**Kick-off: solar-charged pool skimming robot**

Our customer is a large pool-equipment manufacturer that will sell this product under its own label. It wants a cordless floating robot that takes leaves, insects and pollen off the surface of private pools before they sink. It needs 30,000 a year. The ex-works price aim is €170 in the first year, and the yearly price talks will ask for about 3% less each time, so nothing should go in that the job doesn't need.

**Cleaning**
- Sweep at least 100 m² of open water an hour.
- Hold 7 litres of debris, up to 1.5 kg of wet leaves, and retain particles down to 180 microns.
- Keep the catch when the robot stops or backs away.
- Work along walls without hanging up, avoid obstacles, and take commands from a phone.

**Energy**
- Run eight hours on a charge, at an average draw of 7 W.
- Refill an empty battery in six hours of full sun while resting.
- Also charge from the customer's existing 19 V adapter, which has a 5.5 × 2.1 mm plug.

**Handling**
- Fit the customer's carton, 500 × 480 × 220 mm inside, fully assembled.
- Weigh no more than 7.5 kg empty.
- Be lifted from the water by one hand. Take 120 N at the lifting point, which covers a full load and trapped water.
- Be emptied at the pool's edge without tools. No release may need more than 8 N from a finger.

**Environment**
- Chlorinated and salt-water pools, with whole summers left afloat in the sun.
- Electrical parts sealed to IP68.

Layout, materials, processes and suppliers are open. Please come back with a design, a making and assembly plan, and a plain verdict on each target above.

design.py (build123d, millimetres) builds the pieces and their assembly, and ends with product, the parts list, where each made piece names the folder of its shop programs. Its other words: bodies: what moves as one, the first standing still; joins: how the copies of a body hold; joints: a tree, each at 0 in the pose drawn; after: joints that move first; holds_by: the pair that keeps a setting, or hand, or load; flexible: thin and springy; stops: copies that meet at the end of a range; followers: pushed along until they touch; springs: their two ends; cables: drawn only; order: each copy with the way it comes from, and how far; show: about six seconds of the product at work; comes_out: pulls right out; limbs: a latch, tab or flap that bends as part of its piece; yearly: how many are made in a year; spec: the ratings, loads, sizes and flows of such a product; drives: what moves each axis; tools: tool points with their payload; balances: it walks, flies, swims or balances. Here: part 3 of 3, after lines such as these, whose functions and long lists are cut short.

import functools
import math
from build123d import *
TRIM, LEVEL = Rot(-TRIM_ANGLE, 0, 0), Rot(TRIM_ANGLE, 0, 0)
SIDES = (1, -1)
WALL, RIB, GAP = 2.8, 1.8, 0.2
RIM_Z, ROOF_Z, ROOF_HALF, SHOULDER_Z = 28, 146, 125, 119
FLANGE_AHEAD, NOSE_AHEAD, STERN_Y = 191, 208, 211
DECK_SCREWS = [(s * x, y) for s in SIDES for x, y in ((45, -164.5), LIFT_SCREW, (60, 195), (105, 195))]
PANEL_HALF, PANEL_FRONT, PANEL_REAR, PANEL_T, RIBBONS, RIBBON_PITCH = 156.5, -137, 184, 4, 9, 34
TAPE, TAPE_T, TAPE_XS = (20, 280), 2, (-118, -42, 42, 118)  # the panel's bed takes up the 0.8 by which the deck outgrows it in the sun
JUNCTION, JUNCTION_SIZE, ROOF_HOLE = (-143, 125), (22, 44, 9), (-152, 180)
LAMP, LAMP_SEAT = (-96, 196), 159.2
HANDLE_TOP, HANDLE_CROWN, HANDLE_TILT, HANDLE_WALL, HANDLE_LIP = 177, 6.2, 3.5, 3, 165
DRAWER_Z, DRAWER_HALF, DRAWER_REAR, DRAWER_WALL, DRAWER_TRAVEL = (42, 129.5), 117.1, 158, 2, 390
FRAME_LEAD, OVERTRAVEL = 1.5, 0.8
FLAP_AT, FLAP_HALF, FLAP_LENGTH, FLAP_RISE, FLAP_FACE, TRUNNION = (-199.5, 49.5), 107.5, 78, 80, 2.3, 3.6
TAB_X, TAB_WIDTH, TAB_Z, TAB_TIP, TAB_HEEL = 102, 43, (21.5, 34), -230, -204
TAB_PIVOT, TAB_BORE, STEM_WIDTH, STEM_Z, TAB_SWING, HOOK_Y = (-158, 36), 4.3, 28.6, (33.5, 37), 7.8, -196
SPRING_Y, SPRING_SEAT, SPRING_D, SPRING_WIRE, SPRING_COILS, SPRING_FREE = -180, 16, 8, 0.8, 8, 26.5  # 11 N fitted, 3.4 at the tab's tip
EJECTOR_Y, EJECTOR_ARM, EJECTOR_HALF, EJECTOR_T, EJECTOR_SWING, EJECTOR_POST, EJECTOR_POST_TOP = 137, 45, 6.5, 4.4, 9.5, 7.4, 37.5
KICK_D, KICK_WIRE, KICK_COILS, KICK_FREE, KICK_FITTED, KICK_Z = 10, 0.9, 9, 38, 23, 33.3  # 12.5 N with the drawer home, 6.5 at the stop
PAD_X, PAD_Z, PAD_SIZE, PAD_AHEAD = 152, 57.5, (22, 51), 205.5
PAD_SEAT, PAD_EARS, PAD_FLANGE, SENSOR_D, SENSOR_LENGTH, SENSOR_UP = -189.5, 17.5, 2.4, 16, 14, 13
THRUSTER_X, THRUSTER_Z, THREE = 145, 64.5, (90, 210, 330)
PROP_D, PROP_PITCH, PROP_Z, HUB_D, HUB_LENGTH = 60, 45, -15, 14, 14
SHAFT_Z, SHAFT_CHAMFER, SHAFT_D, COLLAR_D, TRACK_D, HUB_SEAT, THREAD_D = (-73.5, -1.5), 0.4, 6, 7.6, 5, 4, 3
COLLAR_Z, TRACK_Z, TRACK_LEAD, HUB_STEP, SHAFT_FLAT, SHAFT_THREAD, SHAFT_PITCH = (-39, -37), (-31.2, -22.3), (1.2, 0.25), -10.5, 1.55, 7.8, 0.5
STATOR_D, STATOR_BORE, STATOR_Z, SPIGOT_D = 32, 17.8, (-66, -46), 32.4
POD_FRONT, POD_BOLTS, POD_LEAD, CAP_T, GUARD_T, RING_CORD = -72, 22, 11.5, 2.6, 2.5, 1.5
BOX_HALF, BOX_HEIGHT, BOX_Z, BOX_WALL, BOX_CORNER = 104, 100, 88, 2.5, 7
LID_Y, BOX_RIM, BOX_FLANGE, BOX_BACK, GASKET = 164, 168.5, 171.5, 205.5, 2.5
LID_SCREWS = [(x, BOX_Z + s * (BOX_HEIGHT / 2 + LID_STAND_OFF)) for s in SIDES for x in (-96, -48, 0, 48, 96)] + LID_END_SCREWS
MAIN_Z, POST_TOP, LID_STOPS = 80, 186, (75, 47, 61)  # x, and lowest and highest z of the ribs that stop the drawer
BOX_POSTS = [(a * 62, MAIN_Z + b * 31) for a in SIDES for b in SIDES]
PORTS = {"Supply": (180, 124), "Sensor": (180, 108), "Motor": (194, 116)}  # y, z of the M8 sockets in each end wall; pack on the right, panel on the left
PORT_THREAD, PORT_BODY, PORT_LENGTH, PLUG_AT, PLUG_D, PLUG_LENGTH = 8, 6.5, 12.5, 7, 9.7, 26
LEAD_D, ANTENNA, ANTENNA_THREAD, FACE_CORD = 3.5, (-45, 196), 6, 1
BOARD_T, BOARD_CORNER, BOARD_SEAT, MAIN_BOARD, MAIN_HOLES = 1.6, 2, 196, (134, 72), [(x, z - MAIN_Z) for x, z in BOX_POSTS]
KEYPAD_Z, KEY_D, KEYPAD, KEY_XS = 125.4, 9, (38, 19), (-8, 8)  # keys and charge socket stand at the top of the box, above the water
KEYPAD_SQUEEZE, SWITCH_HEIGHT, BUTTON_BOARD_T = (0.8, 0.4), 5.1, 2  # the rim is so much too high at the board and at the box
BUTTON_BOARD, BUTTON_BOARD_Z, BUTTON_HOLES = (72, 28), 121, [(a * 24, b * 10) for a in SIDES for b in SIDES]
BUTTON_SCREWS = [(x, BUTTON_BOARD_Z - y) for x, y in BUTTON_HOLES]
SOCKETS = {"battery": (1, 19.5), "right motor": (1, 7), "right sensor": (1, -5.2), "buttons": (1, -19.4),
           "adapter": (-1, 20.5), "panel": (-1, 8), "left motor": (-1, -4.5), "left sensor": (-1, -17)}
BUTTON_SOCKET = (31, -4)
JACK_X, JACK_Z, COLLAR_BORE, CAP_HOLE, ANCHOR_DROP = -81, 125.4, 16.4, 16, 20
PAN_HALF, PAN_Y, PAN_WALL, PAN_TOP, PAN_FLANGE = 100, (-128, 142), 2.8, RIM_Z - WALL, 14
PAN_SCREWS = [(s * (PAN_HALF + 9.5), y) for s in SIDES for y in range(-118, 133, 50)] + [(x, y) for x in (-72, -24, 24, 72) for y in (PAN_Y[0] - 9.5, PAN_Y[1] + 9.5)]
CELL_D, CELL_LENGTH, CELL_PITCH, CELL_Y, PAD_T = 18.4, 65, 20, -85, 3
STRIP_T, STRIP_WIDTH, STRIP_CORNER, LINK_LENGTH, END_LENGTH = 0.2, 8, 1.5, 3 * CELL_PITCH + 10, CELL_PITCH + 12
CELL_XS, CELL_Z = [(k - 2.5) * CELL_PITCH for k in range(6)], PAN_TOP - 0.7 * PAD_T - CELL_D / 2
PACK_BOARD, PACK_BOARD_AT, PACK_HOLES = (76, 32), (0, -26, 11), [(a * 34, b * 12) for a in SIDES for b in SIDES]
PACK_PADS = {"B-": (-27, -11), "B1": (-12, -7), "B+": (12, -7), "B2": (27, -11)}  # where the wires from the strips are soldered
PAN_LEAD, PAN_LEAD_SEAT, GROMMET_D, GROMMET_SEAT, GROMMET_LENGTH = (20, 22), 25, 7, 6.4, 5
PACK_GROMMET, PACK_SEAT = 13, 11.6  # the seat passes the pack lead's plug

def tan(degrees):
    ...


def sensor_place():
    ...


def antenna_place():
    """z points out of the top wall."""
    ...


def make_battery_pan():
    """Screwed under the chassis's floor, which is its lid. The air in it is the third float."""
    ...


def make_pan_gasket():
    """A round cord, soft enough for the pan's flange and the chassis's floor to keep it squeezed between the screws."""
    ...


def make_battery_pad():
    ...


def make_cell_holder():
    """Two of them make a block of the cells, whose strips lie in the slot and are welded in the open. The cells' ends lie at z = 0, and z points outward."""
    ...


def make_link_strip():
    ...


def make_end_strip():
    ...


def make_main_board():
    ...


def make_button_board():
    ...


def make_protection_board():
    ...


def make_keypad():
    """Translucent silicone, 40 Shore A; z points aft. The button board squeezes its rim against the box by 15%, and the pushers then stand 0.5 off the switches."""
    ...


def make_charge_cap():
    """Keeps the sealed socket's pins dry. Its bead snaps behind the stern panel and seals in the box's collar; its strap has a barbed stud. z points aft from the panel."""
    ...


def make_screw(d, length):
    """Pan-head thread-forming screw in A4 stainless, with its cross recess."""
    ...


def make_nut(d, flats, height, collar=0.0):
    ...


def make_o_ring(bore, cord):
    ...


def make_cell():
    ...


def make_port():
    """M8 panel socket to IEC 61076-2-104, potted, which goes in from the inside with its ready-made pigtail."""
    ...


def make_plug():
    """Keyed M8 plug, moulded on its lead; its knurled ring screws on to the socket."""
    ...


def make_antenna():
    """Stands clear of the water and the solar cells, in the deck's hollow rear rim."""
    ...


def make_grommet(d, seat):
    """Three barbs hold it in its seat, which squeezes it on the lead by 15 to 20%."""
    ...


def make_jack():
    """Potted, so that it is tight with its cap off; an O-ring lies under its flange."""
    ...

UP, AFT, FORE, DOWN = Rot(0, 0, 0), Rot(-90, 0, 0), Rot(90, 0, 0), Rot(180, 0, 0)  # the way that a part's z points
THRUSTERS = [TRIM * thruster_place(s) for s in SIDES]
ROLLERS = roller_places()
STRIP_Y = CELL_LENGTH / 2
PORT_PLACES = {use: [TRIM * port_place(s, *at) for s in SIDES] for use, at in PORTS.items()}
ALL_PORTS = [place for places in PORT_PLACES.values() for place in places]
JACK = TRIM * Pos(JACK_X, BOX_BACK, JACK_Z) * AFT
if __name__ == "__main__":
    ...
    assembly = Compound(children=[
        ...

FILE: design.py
        *[TRIM * Pos(x, STERN_Y, z) * AFT * make_screw(2.9, 13) for x, z in BOX_POSTS],  # Box screw
        TRIM * Pos(0, POST_TOP, MAIN_Z) * FORE * make_main_board(),  # Main board-1
        *[TRIM * Pos(x, POST_TOP - BOARD_T, z) * FORE * make_screw(2.9, 9.5) for x, z in BOX_POSTS],  # Main board screw
        TRIM * Pos(0, BOARD_SEAT - BUTTON_BOARD_T, BUTTON_BOARD_Z) * AFT * make_button_board(),  # Button board-1
        *[TRIM * Pos(x, BOARD_SEAT - BUTTON_BOARD_T, z) * FORE * make_screw(2.2, 6.5) for x, z in BUTTON_SCREWS],  # Button board screw
        TRIM * Pos(0, BOARD_SEAT - KEYPAD_SQUEEZE[0], KEYPAD_Z) * AFT * make_keypad(),  # Keypad-1
        JACK * make_jack(),  # Charge socket-1
        JACK * Pos(0, 0, -BOX_WALL) * DOWN * make_nut(PORT_THREAD, 13, 4),  # Socket nut-1
        TRIM * Pos(JACK_X, STERN_Y, JACK_Z) * AFT * make_charge_cap(),  # Charge cap-1
        *[place * make_port() for place in PORT_PLACES["Supply"]],  # Supply socket
        *[place * make_port() for place in PORT_PLACES["Sensor"]],  # Sensor socket
        *[place * make_port() for place in PORT_PLACES["Motor"]],  # Motor socket
        *[place * Pos(0, 0, 0.4 * FACE_CORD) * make_o_ring(PORT_THREAD, FACE_CORD) for place in (*(port * DOWN for port in ALL_PORTS), JACK)],  # Socket O-ring
        *[place * Pos(0, 0, BOX_WALL) * make_nut(PORT_THREAD, 10, 3) for place in ALL_PORTS],  # Port nut
        *[place * Pos(0, 0, PLUG_AT) * make_plug() for place in PORT_PLACES["Supply"]],  # Supply plug
        *[place * Pos(0, 0, PLUG_AT) * make_plug() for place in PORT_PLACES["Sensor"]],  # Sensor plug
        *[place * Pos(0, 0, PLUG_AT) * make_plug() for place in PORT_PLACES["Motor"]],  # Motor plug
        TRIM * antenna_place() * make_antenna(),  # Antenna-1
        TRIM * antenna_place() * Pos(0, 0, 0.4 * FACE_CORD) * make_o_ring(ANTENNA_THREAD, FACE_CORD),  # Antenna O-ring-1
        TRIM * antenna_place() * Pos(0, 0, -BOX_WALL) * DOWN * make_nut(ANTENNA_THREAD, 10, 3),  # Antenna nut-1

        TRIM * make_battery_pan(),  # Battery pan-1
        TRIM * make_pan_gasket(),  # Pan gasket-1
        *[TRIM * Pos(x, y, PAN_TOP - WALL) * DOWN * make_screw(2.9, 9.5) for x, y in PAN_SCREWS],  # Pan screw
        *[TRIM * Pos(x, CELL_Y, CELL_Z) * (FORE if k // 2 == 1 else AFT) * Pos(0, 0, -STRIP_Y) * make_cell() for k, x in enumerate(CELL_XS)],  # Cell
        *[TRIM * Pos(0, CELL_Y + s * STRIP_Y, CELL_Z) * (AFT if s > 0 else FORE) * make_cell_holder() for s in SIDES],  # Cell holder
        *[TRIM * Pos(-s * CELL_PITCH, CELL_Y + s * STRIP_Y, CELL_Z) * (AFT if s > 0 else FORE) * make_link_strip() for s in SIDES],  # Link strip
        *[TRIM * Pos(s * 2 * CELL_PITCH, CELL_Y + s * STRIP_Y, CELL_Z) * (AFT if s > 0 else FORE) * make_end_strip() for s in SIDES],  # End strip
        TRIM * Pos(0, CELL_Y, PAN_TOP - PAD_T) * make_battery_pad(),  # Battery pad-1
        TRIM * Pos(PACK_BOARD_AT) * make_protection_board(),  # Protection board-1
        *[TRIM * Pos(PACK_BOARD_AT) * Pos(x, y, BOARD_T) * make_screw(2.2, 6.5) for x, y in PACK_HOLES],  # Protection board screw
        TRIM * Pos(*PAN_LEAD, PAN_LEAD_SEAT) * make_grommet(PACK_GROMMET, PACK_SEAT),  # Pack lead seal-1
    ])


# ---------------------------------------------------------------- product

def world(*point, place=TRIM):
    return [round(v, 3) for v in (place * Pos(point)).position]


def way(*direction, place=TRIM):
    return [round(v, 6) for v in (place * Pos(direction)).position - place.position]


def copies(name, first, last=None):
    """copies("Cell", 6) is all six; copies("Cell", 3, 4) the third and fourth."""
    return [f"{name}-{k}" for k in (range(first, last + 1) if last else range(1, first + 1))]


def made(name, material, finish, **more):
    return {name: {"folder": name.lower().replace(" ", "_"), "material": material, "finish": finish, **more}}


def stainless(name, standard):
    return {name: {"bought": standard, "material": "stainless steel 316"}}


def fine_thread(male, start, end):
    return [{"male": male, "d": PORT_THREAD, "pitch": 1, "from": [0, 0, start], "to": [0, 0, end]}]


def put(names, direction, travel, place=TRIM):
    return {"put": [names] if isinstance(names, str) else names, "from": way(*direction, place=place), "travel": travel}


def first(name):
    return {"put": [name] if isinstance(name, str) else name}


def group(name, *steps):
    return {"group": name, "steps": list(steps)}


CHARCOAL, BLACK, GREY, PALE, BLUE = "#343436 plastic", "#1c1c1e plastic", "#85878a plastic", "#9a9c9f plastic", "#35a5dc plastic"
X, Y, Z, NX, NY, NZ = (1, 0, 0), (0, 1, 0), (0, 0, 1), (-1, 0, 0), (0, -1, 0), (0, 0, -1)
HANDS = ("right", "left")
CORNERS = ("right front", "right rear", "left front", "left rear")
MOTOR = "frameless brushless motor 32 x 20, potted, 12 V 10 W, 20 mNm at 1800 rpm"
POLES = {"Supply": "5 poles B-coded 3 A", "Sensor": "4 poles", "Motor": "3 poles 3 A"}  # no plug fits another kind's socket
PANEL = "solar panel 313 x 321, glass laminate, 18 V 22 W"

def turning(k):
    """All that turns with propeller k."""
    return [f"Propeller {HANDS[k - 1]}-1", *(f"{name}-{k}" for name in ("Propeller shaft", "Motor rotor", "Propeller nut")), *copies("Bearing inner ring", 2 * k - 1, 2 * k)]


def thruster_steps(k):
    aft, fore = ([f"Bearing {ring} ring-{n}" for ring in ("inner", "outer")] for n in (2 * k - 1, 2 * k))
    return [group(f"rotor {k}", first(f"Propeller shaft-{k}"), put(f"Motor rotor-{k}", NY, 45), put(fore, NY, 12), put(aft, Y, 42)),
            group(f"cap {k}", first(f"Pod cap-{k}"), put(f"Pod O-ring-{k}", Y, 10), put(f"Wave washer-{k}", Y, 12), put(f"Lead seal-{k}", NY, 10)),
            group(f"thruster {k}", first(f"Thruster housing-{k}"), put(f"Motor stator-{k}", NY, 32), put(f"@rotor {k}", NY, 80), put(f"@cap {k}", NY, 15),
                  put(copies("Cap screw", 3 * k - 2, 3 * k), NY, 14), put(f"Shaft seal-{k}", Y, 40),
                  put(f"Propeller {HANDS[k - 1]}-1", Y, 30), put(f"Propeller nut-{k}", Y, 12))]


def cover_steps(k):
    hand, s, level = HANDS[k - 1], SIDES[k - 1], Location()
    rollers = [group(f"roller {n}", first(f"Roller fork {hand}-{2 - n % 2}"), put(f"@wheel {n}", (s, 0, 0), 35, level), put(f"Roller pin-{n}", NZ if n % 2 else Z, 20, level)) for n in (2 * k - 1, 2 * k)]
    wheels = [group(f"wheel {n}", first(f"Roller hub-{n}"), {"put": [f"Roller tread-{n}"], "in_place": "poured"}) for n in (2 * k - 1, 2 * k)]
    return [*wheels, *rollers, group(f"{hand} cover", first(f"Side cover {hand}-1"), put(f"Scoop trim {hand}-1", (-s, 0, 0), 45),
                                     *(put(f"@roller {n}", (-s, 0, 0), 50) for n in (2 * k - 1, 2 * k)), put(copies("Fork screw", 4 * k - 3, 4 * k), (-s, 0, 0), 14)),
            group(f"{hand} float", first(f"Float {hand}-1"), put(f"Float lid {hand}-1", (-s, 0, 0), 8))]


def cable(d, colour, *points, side=1):
    """A lead on the hull: straight runs between these points, with bends of three diameters' radius. side = -1 mirrors it."""
    spots = [Vector(side * x, y, z) for x, y, z in points]
    runs = [(b - a).normalized() for a, b in zip(spots, spots[1:])]
    through = [(spots[0], runs[0])]
    for corner, before, after in zip(spots[1:], runs, runs[1:]):
        reach = 3.1 * d * tan(before.get_angle(after) / 2)
        through += [(corner - before * reach, before), (corner + after * reach, after)]
    return {"d": d, "finish": f"{colour} rubber", "through": [["hull", world(*p), way(*w)] for p, w in [*through, (spots[-1], runs[-1])]]}


def plugged(socket, up=0.0):
    """The last straight, into a socket of the main board."""
    y, z = POST_TOP - BOARD_T - 2.8, MAIN_Z + SOCKETS[socket][1] + up
    return [(MAIN_BOARD[0] / 2 + 6, y, z), (MAIN_BOARD[0] / 2 - 5.5, y, z)]


def to_plug(use, x):
    """The last straight of an outside lead, from x into its plug."""
    return [(x, *PORTS[use]), (BOX_HALF - BOX_WALL + PLUG_AT + PLUG_LENGTH, *PORTS[use])]


def pigtail(use, socket, x, side):
    """From the back of a panel socket, down at x, to the main board."""
    (y, z), (_, end) = PORTS[use], plugged(socket)
    return cable(2.4, "grey", (BOX_HALF - BOX_WALL - PORT_BODY, y, z), (x, y, z), (x, *end[1:]), end, side=side)


def pack_wire(pad, colour, *start):
    x, y = (a + b for a, b in zip(PACK_BOARD_AT, PACK_PADS[pad]))
    return cable(1.6, colour, *start, (x, y, 21), (x, y, PACK_BOARD_AT[2] + BOARD_T))


def thruster_leads(hand, s):
    lead_z, stator = THRUSTER_Z + POD_LEAD, STERN_Y - WALL + STATOR_Z[0]
    sensor = Pos(PAD_X, PAD_SEAT, PAD_Z) * sensor_place()
    back, bend = (tuple((sensor * Pos(0, 0, z)).position) for z in (SENSOR_LENGTH, SENSOR_LENGTH + 16))
    return [cable(LEAD_D, "black", (THRUSTER_X, stator, lead_z), (THRUSTER_X, 114, lead_z), (167, 114, lead_z), (167, 141, lead_z), (163, 176.5, 107.5),
                  *to_plug("Motor", 163), side=s),
            pigtail("Motor", f"{hand} motor", 82, s), pigtail("Sensor", f"{hand} sensor", 87, s), pigtail("Supply", "battery" if s > 0 else "panel", 77, s),
            cable(LEAD_D, "grey", back, bend, (180, -170, 80), (187, -156, 114), (187, -130, 114), (181, -112, 116), (181, 108, 116), (173, 126, 116),
                  (173, 178, 117), *to_plug("Sensor", 142), side=s)]


PACK_FRONT, PACK_REAR = CELL_Y - STRIP_Y - STRIP_T - 0.8, CELL_Y + STRIP_Y + STRIP_T
NUMBERED_PORTS = [(2 * i + k, f"{use} socket-{k}", s) for i, use in enumerate(PORTS) for k, s in enumerate(SIDES, 1)]
BUTTON_WIRES = BUTTON_BOARD_Z - BUTTON_SOCKET[1]
PACK_SOCKET = (PAN_LEAD[0], PACK_BOARD_AT[1] + PACK_BOARD[1] / 2 - 6, PACK_BOARD_AT[2] + BOARD_T + 3)


product = {
    "name": "Cordless solar pool skimmer",
    "yearly": 30000,
    "pieces": {
        **made("Chassis", "ABS", CHARCOAL), **made("Upper body", "ASA", CHARCOAL), **made("Fascia", "ASA", CHARCOAL), **made("Stern panel", "ASA", CHARCOAL),
        **made("Deck", "ASA", CHARCOAL), **made("Handle", "ASA", CHARCOAL), **made("Sensor pad", "ASA", PALE), **made("Roof float", "foam", "black foam"),
        **{name: words for hand in HANDS for name, words in {
            **made(f"Side cover {hand}", "ASA", GREY), **made(f"Scoop trim {hand}", "ASA", BLUE), **made(f"Float {hand}", "ABS", BLACK), **made(f"Float lid {hand}", "ABS", BLACK),
            **made(f"Roller fork {hand}", "PBT-GF30", BLACK), **made(f"Propeller {hand}", "PP-GF30", BLUE)}.items()},
        **made("Drawer", "ABS", CHARCOAL), **made("Mouth frame", "ASA", CHARCOAL), **made("Flap", "PP", CHARCOAL),
        **made("Floor mesh", "fabric", "#77797c fabric"), **made("Side mesh", "fabric", "#77797c fabric"),
        **made("Release tab", "PP-GF30", "#28282a plastic"), **made("Ejector", "PBT-GF30", BLACK), **made("Panel tape", "foam", "black foam"),
        **made("Tab spring", "stainless steel 316", "stainless steel"), **made("Ejector spring", "stainless steel 316", "stainless steel"),
        **made("Roller hub", "PP", "#3c3c3f plastic"), **made("Roller tread", "TPE", "#3c3c3f plastic"),
        **made("Thruster housing", "PBT-GF30", BLACK), **made("Pod cap", "PBT-GF30", BLACK), **made("Propeller guard", "PP-GF30", GREY),
        **made("Propeller shaft", "stainless steel 316", "stainless steel", threads=[{"male": True, "d": THREAD_D, "pitch": SHAFT_PITCH, "from": [0, 0, SHAFT_Z[1]], "to": [0, 0, SHAFT_Z[1] - SHAFT_THREAD]}]),
        **made("Electronics box", "ABS", BLACK), **made("Box lid", "ABS", BLACK), **made("Battery pan", "ABS V0", CHARCOAL), **made("Cell holder", "ABS V0", BLACK),
        **made("Lid gasket", "silicone", "#d8642a plastic"), **made("Pan gasket", "silicone", "#d8642a plastic"),
        **made("Keypad", "silicone", "#d9dadb plastic"), **made("Charge cap", "silicone", BLACK), **made("Battery pad", "foam", "black foam"),
        **made("Link strip", "nickel silver", "nickel silver"), **made("End strip", "nickel silver", "nickel silver"),
        **made("Main board", "FR4", "green"), **made("Button board", "FR4", "green"), **made("Protection board", "FR4", "green"),
        "Solar panel": {"bought": PANEL, "finish": "#262628 plastic", "material": "glass", "grams": 980},
        "Bus ribbon": {"bought": PANEL, "finish": "#e2e2e2 paint", "material": "copper", "grams": 1},
        "Lamp": {"bought": "LED 3", "finish": "#505050 plastic"},
        "Motor stator": {"bought": MOTOR, "finish": "copper", "grams": 85},
        "Motor rotor": {"bought": MOTOR, "finish": "nickel", "grams": 28},
        **stainless("Bearing inner ring", "BEARING 686"), **stainless("Bearing outer ring", "BEARING 686"),
        "Wave washer": {"bought": "bearing preload wave washer 9.8 x 13.1 x 0.2, clings in a 13 bore, 1.6 free, 15 N at 0.9", "material": "stainless steel 304", "finish": "stainless steel", "flexible": True},
        "Shaft seal": {"bought": "double-lip rotary shaft seal 5 x 12 x 6", "material": "rubber FKM", "finish": "#5a3a2a rubber"},
        **{f"{use} O-ring": {"bought": f"ORING {size}", "material": "rubber EPDM"} for use, size in (("Pod", "32x1.5"), ("Socket", "8x1"), ("Antenna", "6x1"))},
        "Lead seal": {"bought": "barbed cable sealing grommet IP68 for 3.5 mm cable", "material": "rubber EPDM", "finish": "black rubber"},
        "Pack lead seal": {"bought": "barbed cable sealing grommet 13 mm IP68, moulded on its 3.5 mm lead", "material": "rubber EPDM", "finish": "black rubber"},
        "Ultrasonic sensor": {"bought": "underwater ultrasonic distance sensor 16 mm, UART, 3.3 V 15 mA", "finish": "black plastic", "grams": 8},
        "Cell": {"bought": "lithium-ion cell 18650, 3.7 V 2600 mAh", "material": "steel DC01", "finish": "#3f8f6b paint", "grams": 46},
        "Charge socket": {"bought": "sealed DC socket 5.5 x 2.1, M8 x 1, IP68 unmated", "material": "brass C360", "finish": "nickel", "grams": 4, "threads": fine_thread(True, 0, -8)},
        **{f"{use} socket": {"bought": f"M8 panel socket, {poles}, IP68, rear mounting, with pigtail", "material": "PA6-GF30", "finish": "black plastic", "grams": 3,
                             "threads": fine_thread(True, 0, PORT_LENGTH)} for use, poles in POLES.items()},
        **{f"{use} plug": {"bought": f"M8 plug, {poles}, IP68, moulded on its lead", "material": "PA6-GF30", "finish": "black plastic", "grams": 3,
                           "threads": fine_thread(False, 0, PORT_LENGTH - PLUG_AT)} for use, poles in POLES.items()},
        "Port nut": {"bought": "panel nut M8 x 1, 10 across flats", "material": "PA6-GF30", "finish": "black plastic", "threads": fine_thread(False, 0, 3)},
        "Antenna": {"bought": "stub antenna 2.4 GHz, M6 x 0.75 IP68 with U.FL lead", "finish": "black plastic", "grams": 3,
                    "threads": [{"male": True, "d": ANTENNA_THREAD, "pitch": 0.75, "from": [0, 0, 0], "to": [0, 0, -7]}]},
        **stainless("Socket nut", "ISO4035 M8x1"), **stainless("Antenna nut", "ISO4035 M6x0.75"),
        **stainless("Propeller nut", "ISO10511 M3"),  # run up snug: its nylon ring locks it
        **stainless("Roller pin", "ISO2338 4x16"),  # a slip fit, shut in between the edges of the side cover's slot
        "Ejector screw": {"bought": "flange-head thread-forming screw 2.9 x 9.5, flange 10", "material": "stainless steel 316", "finish": "stainless steel",
                          "threads": [{"male": True, "d": 2.9, "pitch": -1.1, "from": [0, 0, 0], "to": [0, 0, -9.5]}]},
        **stainless("Tab pin", "ISO2338 4x40"),  # a slip fit, shut in between its pad and the ear of the float's lid
        **{f"{use} screw": {"bought": f"TAPPING {size}", "material": "stainless steel 316"} for size, uses in (
            ("2.2x6.5", ("Button board", "Protection board")), ("2.9x9.5", ("Lug", "Fork", "Pad", "Cap", "Lid", "Main board", "Pan", "Thruster")),
            ("2.9x13", ("Guard", "Box")), ("3.5x13", ("Body", "Deck", "Handle"))) for use in uses},
    },
    "bodies": {
        "hull": ["Chassis-1"],
        **{f"{hand} propeller": turning(k + 1) for k, hand in enumerate(HANDS)},
        **{f"{corner} roller": [f"Roller hub-{k + 1}", f"Roller tread-{k + 1}"] for k, corner in enumerate(CORNERS)},
        **{f"{hand} tab": [f"Release tab-{k + 1}"] for k, hand in enumerate(HANDS)},
        "drawer": ["Drawer-1", "Mouth frame-1", "Floor mesh-1", *copies("Side mesh", 2)],
        "flap": ["Flap-1"],
        "ejector": ["Ejector-1"],
    },
    # Welds: hot plate on the floats, ultrasonic on the trims and the mouth frame, spot welds on the cells
    # Glue: foam tape under the panel, polyurethane sealant at the lamp and sensors, epoxy at the stators, retaining compound at the rotors, tape on the foam
    "joins": [
        *([tape, other, "glue"] for tape in copies("Panel tape", len(TAPE_XS)) for other in ("Deck-1", "Solar panel-1")),
        *([ribbon, "Solar panel-1", "glue"] for ribbon in copies("Bus ribbon", RIBBONS)),
        ["Lamp-1", "Deck-1", "glue"], ["Roof float-1", "Upper body-1", "glue"], ["Battery pad-1", "Chassis-1", "glue"],
        ["Mouth frame-1", "Drawer-1", "weld"], *([mesh, "Drawer-1", "overmould"] for mesh in ("Floor mesh-1", *copies("Side mesh", 2))),
        ["Charge cap-1", "Stern panel-1", "snap"], ["Pack lead seal-1", "Chassis-1", "press"],
        *([f"Roller tread-{n}", f"Roller hub-{n}", "overmould"] for n in range(1, 5)),
        *([strip, f"Cell-{n}", "weld"] for strip, cells in (("Link strip-1", (1, 2, 3, 4)), ("Link strip-2", (3, 4, 5, 6)), ("End strip-1", (5, 6)), ("End strip-2", (1, 2))) for n in cells),
        *(join for k, hand in enumerate(HANDS, 1) for join in (
            [f"Scoop trim {hand}-1", f"Side cover {hand}-1", "weld"], [f"Float lid {hand}-1", f"Float {hand}-1", "weld"],
            [f"Ultrasonic sensor-{k}", f"Sensor pad-{k}", "glue"], [f"Motor stator-{k}", f"Thruster housing-{k}", "glue"], [f"Shaft seal-{k}", f"Thruster housing-{k}", "press"],
            [f"Lead seal-{k}", f"Pod cap-{k}", "press"], [f"Wave washer-{k}", f"Pod cap-{k}", "press"], [f"Motor rotor-{k}", f"Propeller shaft-{k}", "glue"],
            *([f"Bearing inner ring-{n}", f"Propeller shaft-{k}", "press"] for n in (2 * k - 1, 2 * k)))),
    ],
    "joints": [
        *({"name": f"{hand} propeller", "type": "hinge", "on": "hull", "moves": f"{hand} propeller", "at": world(0, 0, PROP_Z, place=place), "axis": way(*Y)} for hand, place in zip(HANDS, THRUSTERS)),
        *({"name": f"{corner} roller", "type": "hinge", "on": "hull", "moves": f"{corner} roller", "at": world(0, 0, 0, place=place), "axis": Z} for corner, place in zip(CORNERS, ROLLERS)),
        *({"name": f"{hand} tab", "type": "hinge", "on": "hull", "moves": f"{hand} tab", "at": world(s * TAB_X, *TAB_PIVOT), "axis": X, "range": [0, TAB_SWING]} for hand, s in zip(HANDS, SIDES)),
        {"name": "drawer", "type": "slide", "on": "hull", "moves": "drawer", "at": world(0, 0, DRAWER_Z[0]), "axis": way(*NY), "range": [-OVERTRAVEL, DRAWER_TRAVEL], "comes_out": True,
         "after": {f"{hand} tab": TAB_SWING for hand in HANDS}, "holds_by": ["Release tab-1", "Drawer-1"]},
        {"name": "flap", "type": "hinge", "on": "drawer", "moves": "flap", "at": world(0, *FLAP_AT), "axis": X, "range": [0, FLAP_RISE], "holds_by": "load"},
        {"name": "ejector", "type": "hinge", "on": "hull", "moves": "ejector", "at": world(0, EJECTOR_Y, RIM_Z + 4), "axis": way(*NZ), "range": [-1.5, EJECTOR_SWING]},
    ],
    "followers": [{"joint": "ejector", "between": ["Ejector-1", "Drawer-1"], "toward": 1}],
    "limbs": [
        {"name": "charge cap", "of": "Charge cap-1", "box": [[-13, -17, -6], [13, ANCHOR_DROP - 6, 2]], "at": world(JACK_X, STERN_Y + 0.9, JACK_Z - ANCHOR_DROP + 6), "axis": NX, "range": [0, 110]},
        *({"name": name, "of": "Keypad-1", "box": [[x - 5, -5, 5], [x + 5, 5, 18]], "at": world(x, BOX_BACK - BOX_WALL, KEYPAD_Z - KEYPAD[1] / 2), "axis": X, "range": [0, 6.5]}
          for name, x in zip(("power key", "mode key"), KEY_XS)),
    ],
    "stops": [
        {"joint": "flap", "at": 0, "between": ["Flap-1", "Drawer-1"]}, {"joint": "flap", "at": FLAP_RISE, "between": ["Flap-1", "Mouth frame-1"]},
        {"joint": "drawer", "at": -OVERTRAVEL, "between": ["Drawer-1", "Box lid-1"]}, {"joint": "ejector", "at": EJECTOR_SWING, "between": ["Ejector-1", "Chassis-1"]},
        *({"joint": f"{hand} tab", "at": at, "between": [f"Release tab-{k}", other]} for k, hand in enumerate(HANDS, 1) for at, other in ((0, "Fascia-1"), (TAB_SWING, "Chassis-1"))),
    ],
    "springs": [{"copy": "Ejector spring-1", "from": ["hull", world(-EJECTOR_ARM, EJECTOR_Y - KICK_FITTED, KICK_Z)], "to": ["ejector", world(-EJECTOR_ARM, EJECTOR_Y, KICK_Z)]},
                *({"copy": f"Tab spring-{k}", "from": ["hull", world(s * TAB_X, SPRING_Y, SPRING_SEAT)], "to": [f"{hand} tab", world(s * TAB_X, SPRING_Y, STEM_Z[0])]}
                  for k, (hand, s) in enumerate(zip(HANDS, SIDES), 1))],
    # Direct drive, 36 mNm/A and 7 ohms: 20 mNm at 1800 rpm takes 10.7 V, and the drivers' limit of 1.25 A gives 45 mNm. Cruising asks about 11 mNm at 1050 rpm
    "drives": [{"joint": f"{hand} propeller", "by": [f"Motor stator-{k}", f"Motor rotor-{k}"], "rated": 0.02, "peak": 0.045, "speed": 1800 * 6, "brake": False} for k, hand in enumerate(HANDS, 1)],
    "tools": [{"on": "Drawer-1", "at": world(0, 0, DRAWER_Z[0] + DRAWER_WALL), "payload_kg": 1.5}],  # 7 litres of wet leaves, estimated
    "balances": True,  # it floats, 4 degrees bow-up, with the waterline across the mouth
    # Rails
    #   Pack, 3S2P, 11.1 V (12.6 full), 5.2 Ah: strips, four wires to the protection board (5 A fuse), pack lead to J1 and a second 5 A fuse; 0.65 A mean at most, 2.9 A peak
    #   Switched rail: the pack through the P-channel switch Q1, which the push-button controller U7 latches; it feeds both drivers and the logic. Off, the pack gives under 0.1 mA, and still charges
    #   Panel, 18 V 1.2 A: panel lead to J2 and the LT3652 charger, 1.5 A into the pack
    #   Adapter, 19 V 1.5 A: charge socket, two wires to J3, and through a diode to the same charger; a 2k2 load holds the socket dead against the diode's leakage
    #   Logic, 3.3 V 0.4 A: AP63203 on the main board
    # Loads and inputs; each outside lead ends in an M8 plug at the box, whose socket's pigtail plugs into the main board
    #   Right and left motor, limited to 1.25 A: DRV10983 U5 and U6 (2 A; they read the rotor from its back EMF, and no brake is needed), three-core leads to J4 and J5
    #   Ultrasonic sensors: UARTs of the controller, four-core leads to J6 and J7
    #   Pack thermistor: charger's NTC input, third core of the pack lead
    #   Deck lamp: an output of the controller, third core of the panel lead, by way of the junction box
    #   Power key, at which U7 opens Q1 whatever the controller does, mode key and two lights: five wires to J8
    #   Antenna: coaxial lead to the U.FL socket of the controller
    "cables": [
        *(lead for hand, s in zip(HANDS, SIDES) for lead in thruster_leads(hand, s)),
        # The pack lead's loop lets the pan down far enough to unplug it, and the panel lead's loop lets the top be lifted aside
        cable(LEAD_D, "red", PACK_SOCKET, (PAN_LEAD[0], -2, PACK_SOCKET[2]), (-50, -2, PACK_SOCKET[2]), (-50, PAN_LEAD[1], 14), (0, PAN_LEAD[1], 9), (*PAN_LEAD, 9), (*PAN_LEAD, 37.2),
              (PAN_LEAD[0], 112, 37.2), (88, 112, 37.2), (111, 158, 37.2), (111, 163, 106), (147, 164, 106), *to_plug("Supply", 147)),
        pack_wire("B-", "black", (-46, PACK_FRONT, 17), (-63.5, PACK_FRONT, 17), (-63.5, -45, 21)), pack_wire("B1", "blue", (-12, PACK_REAR, 16), (-12, -44, 21)),
        pack_wire("B2", "yellow", (46, PACK_FRONT, 17), (63.5, PACK_FRONT, 17), (63.5, -45, 21)), pack_wire("B+", "red", (28, PACK_REAR, 16), (24, -45, 21)),
        cable(LEAD_D, "black", (-JUNCTION[0], JUNCTION[1] - JUNCTION_SIZE[1] / 2, 148), (-JUNCTION[0], 20, 146), (165.5, 20, 146), (165.5, 160, 146),
              (-ROOF_HOLE[0], ROOF_HOLE[1], 147), *to_plug("Supply", -ROOF_HOLE[0]), side=-1),
        # The antenna's lead plugs into the controller module itself
        cable(1.1, "grey", (*ANTENNA, BOX_Z + BOX_HEIGHT / 2 - 7.3), (*ANTENNA, 121), (-38, 180.6, 121), (6, 180.6, 121), (6, 180.6, MAIN_Z + 26.5)),
        *(cable(1.2, colour, (LAMP[0] + u, LAMP[1], LAMP_SEAT - 5), (LAMP[0] + u, LAMP[1], 148.2), (u - 110, 182 - u, 148.2), (u - 136, 165, 148.2),
                (u - 136, JUNCTION[1] + JUNCTION_SIZE[1] / 2, 148.2)) for u, colour in ((1, "red"), (-1, "black"))),
        *(cable(1.6, colour, (-JACK_X + u, BOX_BACK - 13, JACK_Z), (-JACK_X + u, 186.5, JACK_Z), (71.5 + u, 186.5, 118), (71.5 + u, 181.6, plugged("adapter", -u)[0][2]), plugged("adapter", -u)[1], side=-1) for u, colour in ((1.25, "red"), (-1.25, "black"))),
        *(cable(1.2, "white", (BUTTON_SOCKET[0], BOARD_SEAT - BUTTON_BOARD_T - 2, BUTTON_WIRES + up), (BUTTON_SOCKET[0], 173, BUTTON_WIRES + up),
                (80 + up, 173, BUTTON_WIRES + up), (80 + up, 173, plugged("buttons", up)[0][2] + 8), *plugged("buttons", up)) for up in range(-4, 5, 2)),
    ],
    "order": [
        *(step for k in (1, 2) for step in (*thruster_steps(k), *cover_steps(k))),
        *(group(f"port {n}", first(socket), put(f"Socket O-ring-{n}", (s, 0, 0), 16)) for n, socket, s in NUMBERED_PORTS),
        group("jack", first("Charge socket-1"), put("Socket O-ring-7", NY, 16)),
        group("antenna", first("Antenna-1"), put("Antenna O-ring-1", NZ, 10)),
        # The box is closed and leak-tested on the bench, and is not opened again
        group("electronics", first("Electronics box-1"), *({"put": [f"@port {n}"], "path": [way(-s * 20, 0, 0), way(0, -45, 0)]} for n, _, s in NUMBERED_PORTS),
              *(put(f"Port nut-{n}", (s, 0, 0), 12) for n, _, s in NUMBERED_PORTS),
              put("@antenna", Z, 12), {"put": ["Antenna nut-1"], "path": [way(0, 0, -6), way(0, -45, 0)]},
              put("@jack", Y, 22), put("Socket nut-1", NY, 45), put("Keypad-1", NY, 50), put("Button board-1", NY, 35), put(copies("Button board screw", 4), NY, 40),
              put("Main board-1", NY, 25), put(copies("Main board screw", 4), NY, 30), put("Lid gasket-1", NY, 8), put("Box lid-1", NY, 12), put(copies("Lid screw", len(LID_SCREWS)), NY, 14)),
        group("pack", first("Cell holder-1"), put(copies("Cell", 6), NY, 12), put("Cell holder-2", NY, 12), put(["Link strip-1", "End strip-1"], Y, 8), put(["Link strip-2", "End strip-2"], NY, 8)),
        group("battery", first("Battery pan-1"), put("@pack", Z, 30),
              put("Protection board-1", Z, 20), put(copies("Protection board screw", 4), Z, 25), put("Pan gasket-1", Z, 8)),
        *(group(f"sensor {k}", first(f"Sensor pad-{k}"), put(f"Ultrasonic sensor-{k}", Y, 35)) for k in (1, 2)),
        group("bow", first("Fascia-1"), put("@sensor 1", Y, 40), put("@sensor 2", Y, 40), put(copies("Pad screw", 4), Y, 14)),
        group("panel", first("Solar panel-1"), put(copies("Bus ribbon", RIBBONS), Z, 5)),
        group("top", first("Deck-1"), put("Handle-1", Z, 25), put(copies("Handle screw", 4), NZ, 35), put("Lamp-1", NZ, 35), put(copies("Panel tape", len(TAPE_XS)), Z, 25), put("@panel", Z, 30),
              put("Upper body-1", NZ, 50), put(copies("Deck screw", len(DECK_SCREWS)), NZ, 55), put("Roof float-1", NZ, 55)),
        group("filter", first("Drawer-1"), put("Floor mesh-1", Z, 95), *({"put": [f"Side mesh-{k}"], "path": [way(-s * 8, 0, 0), way(0, 0, 90)]} for k, s in enumerate(SIDES, 1)),
              put("Flap-1", Z, 95), put("Mouth frame-1", NY, 45)),
        first("Chassis-1"), put("Pack lead seal-1", Z, 12), put("Battery pad-1", NZ, 50), put("@battery", NZ, 50), put(copies("Pan screw", len(PAN_SCREWS)), NZ, 50),
        put(copies("Tab spring", 2), Z, 30), put(copies("Release tab", 2), Z, 110), put("Tab pin-1", X, 45), put("Tab pin-2", NX, 45),
        put("Stern panel-1", Z, 40), put(copies("Lug screw", 9, 10), Z, 14),
        *({"put": [f"@thruster {k}"], "path": [way(0, -17, 0), way(0, 0, 115)]} for k in (1, 2)), put(copies("Thruster screw", 6), Y, 14),
        put(copies("Propeller guard", 2), Y, 10), put(copies("Guard screw", 4), Y, 18),
        {"put": ["@electronics"], "path": [way(0, -4.5, 0), way(0, 0, 125)]}, put(copies("Box screw", 4), Y, 18), put("Charge cap-1", Y, 10),
        put(["Motor plug-1", "Supply plug-1"], X, 10), put("Motor plug-2", NX, 10),
        put("Ejector spring-1", Z, 20), put("Ejector-1", Z, 25), put("Ejector screw-1", Z, 14),
        put("@filter", Z, 110), put("@bow", NY, 70), put(copies("Lug screw", 2), Z, 14),
        *(put(f"@{hand} float", Z, 165) for hand in HANDS), put("Sensor plug-1", X, 10), put("Sensor plug-2", NX, 10),
        put("@right cover", X, 50), put("@left cover", NX, 50), put(copies("Lug screw", 3, 8), Z, 14),
        put("Supply plug-2", NX, 10), put("@top", Z, 60), put(copies("Body screw", 4), NZ, 140),
    ],
    "show": [
        {"move": {"right propeller": -1440, "left propeller": 1440}, "seconds": 1.5, "steady": True},
        {"move": {"right propeller": -2160, "left propeller": 720, **{f"{corner} roller": 360 for corner in CORNERS}}, "seconds": 1, "steady": True},
        {"move": {"flap": FLAP_RISE}, "seconds": 0.6},
        {"move": {"right tab": TAB_SWING, "left tab": TAB_SWING}, "seconds": 0.4},
        {"move": {"drawer": 30}, "seconds": 0.3},
        {"move": {"right tab": 0, "left tab": 0}, "seconds": 0.2},
        {"move": {"drawer": 300}, "seconds": 1},
        {"move": {"drawer": 30}, "seconds": 0.8},
        {"move": {"right tab": TAB_SWING, "left tab": TAB_SWING}, "seconds": 0.2},
        {"move": {"drawer": 0}, "seconds": 0.2},
        {"move": {"right tab": 0, "left tab": 0, "flap": 0}, "seconds": 0.4},
    ],
    "spec": {"size": [451, 427, 193], "grams": 6500, "volts": 11.1, "watts": 7, "run_hours": 8, "ip": 68,
             "loads": [{"on": "Handle-1", "newtons": 120, "way": Z, "at": world(0, -192, HANDLE_TOP - 6)}]},  # lifted out of the pool, wet and with a full drawer
}
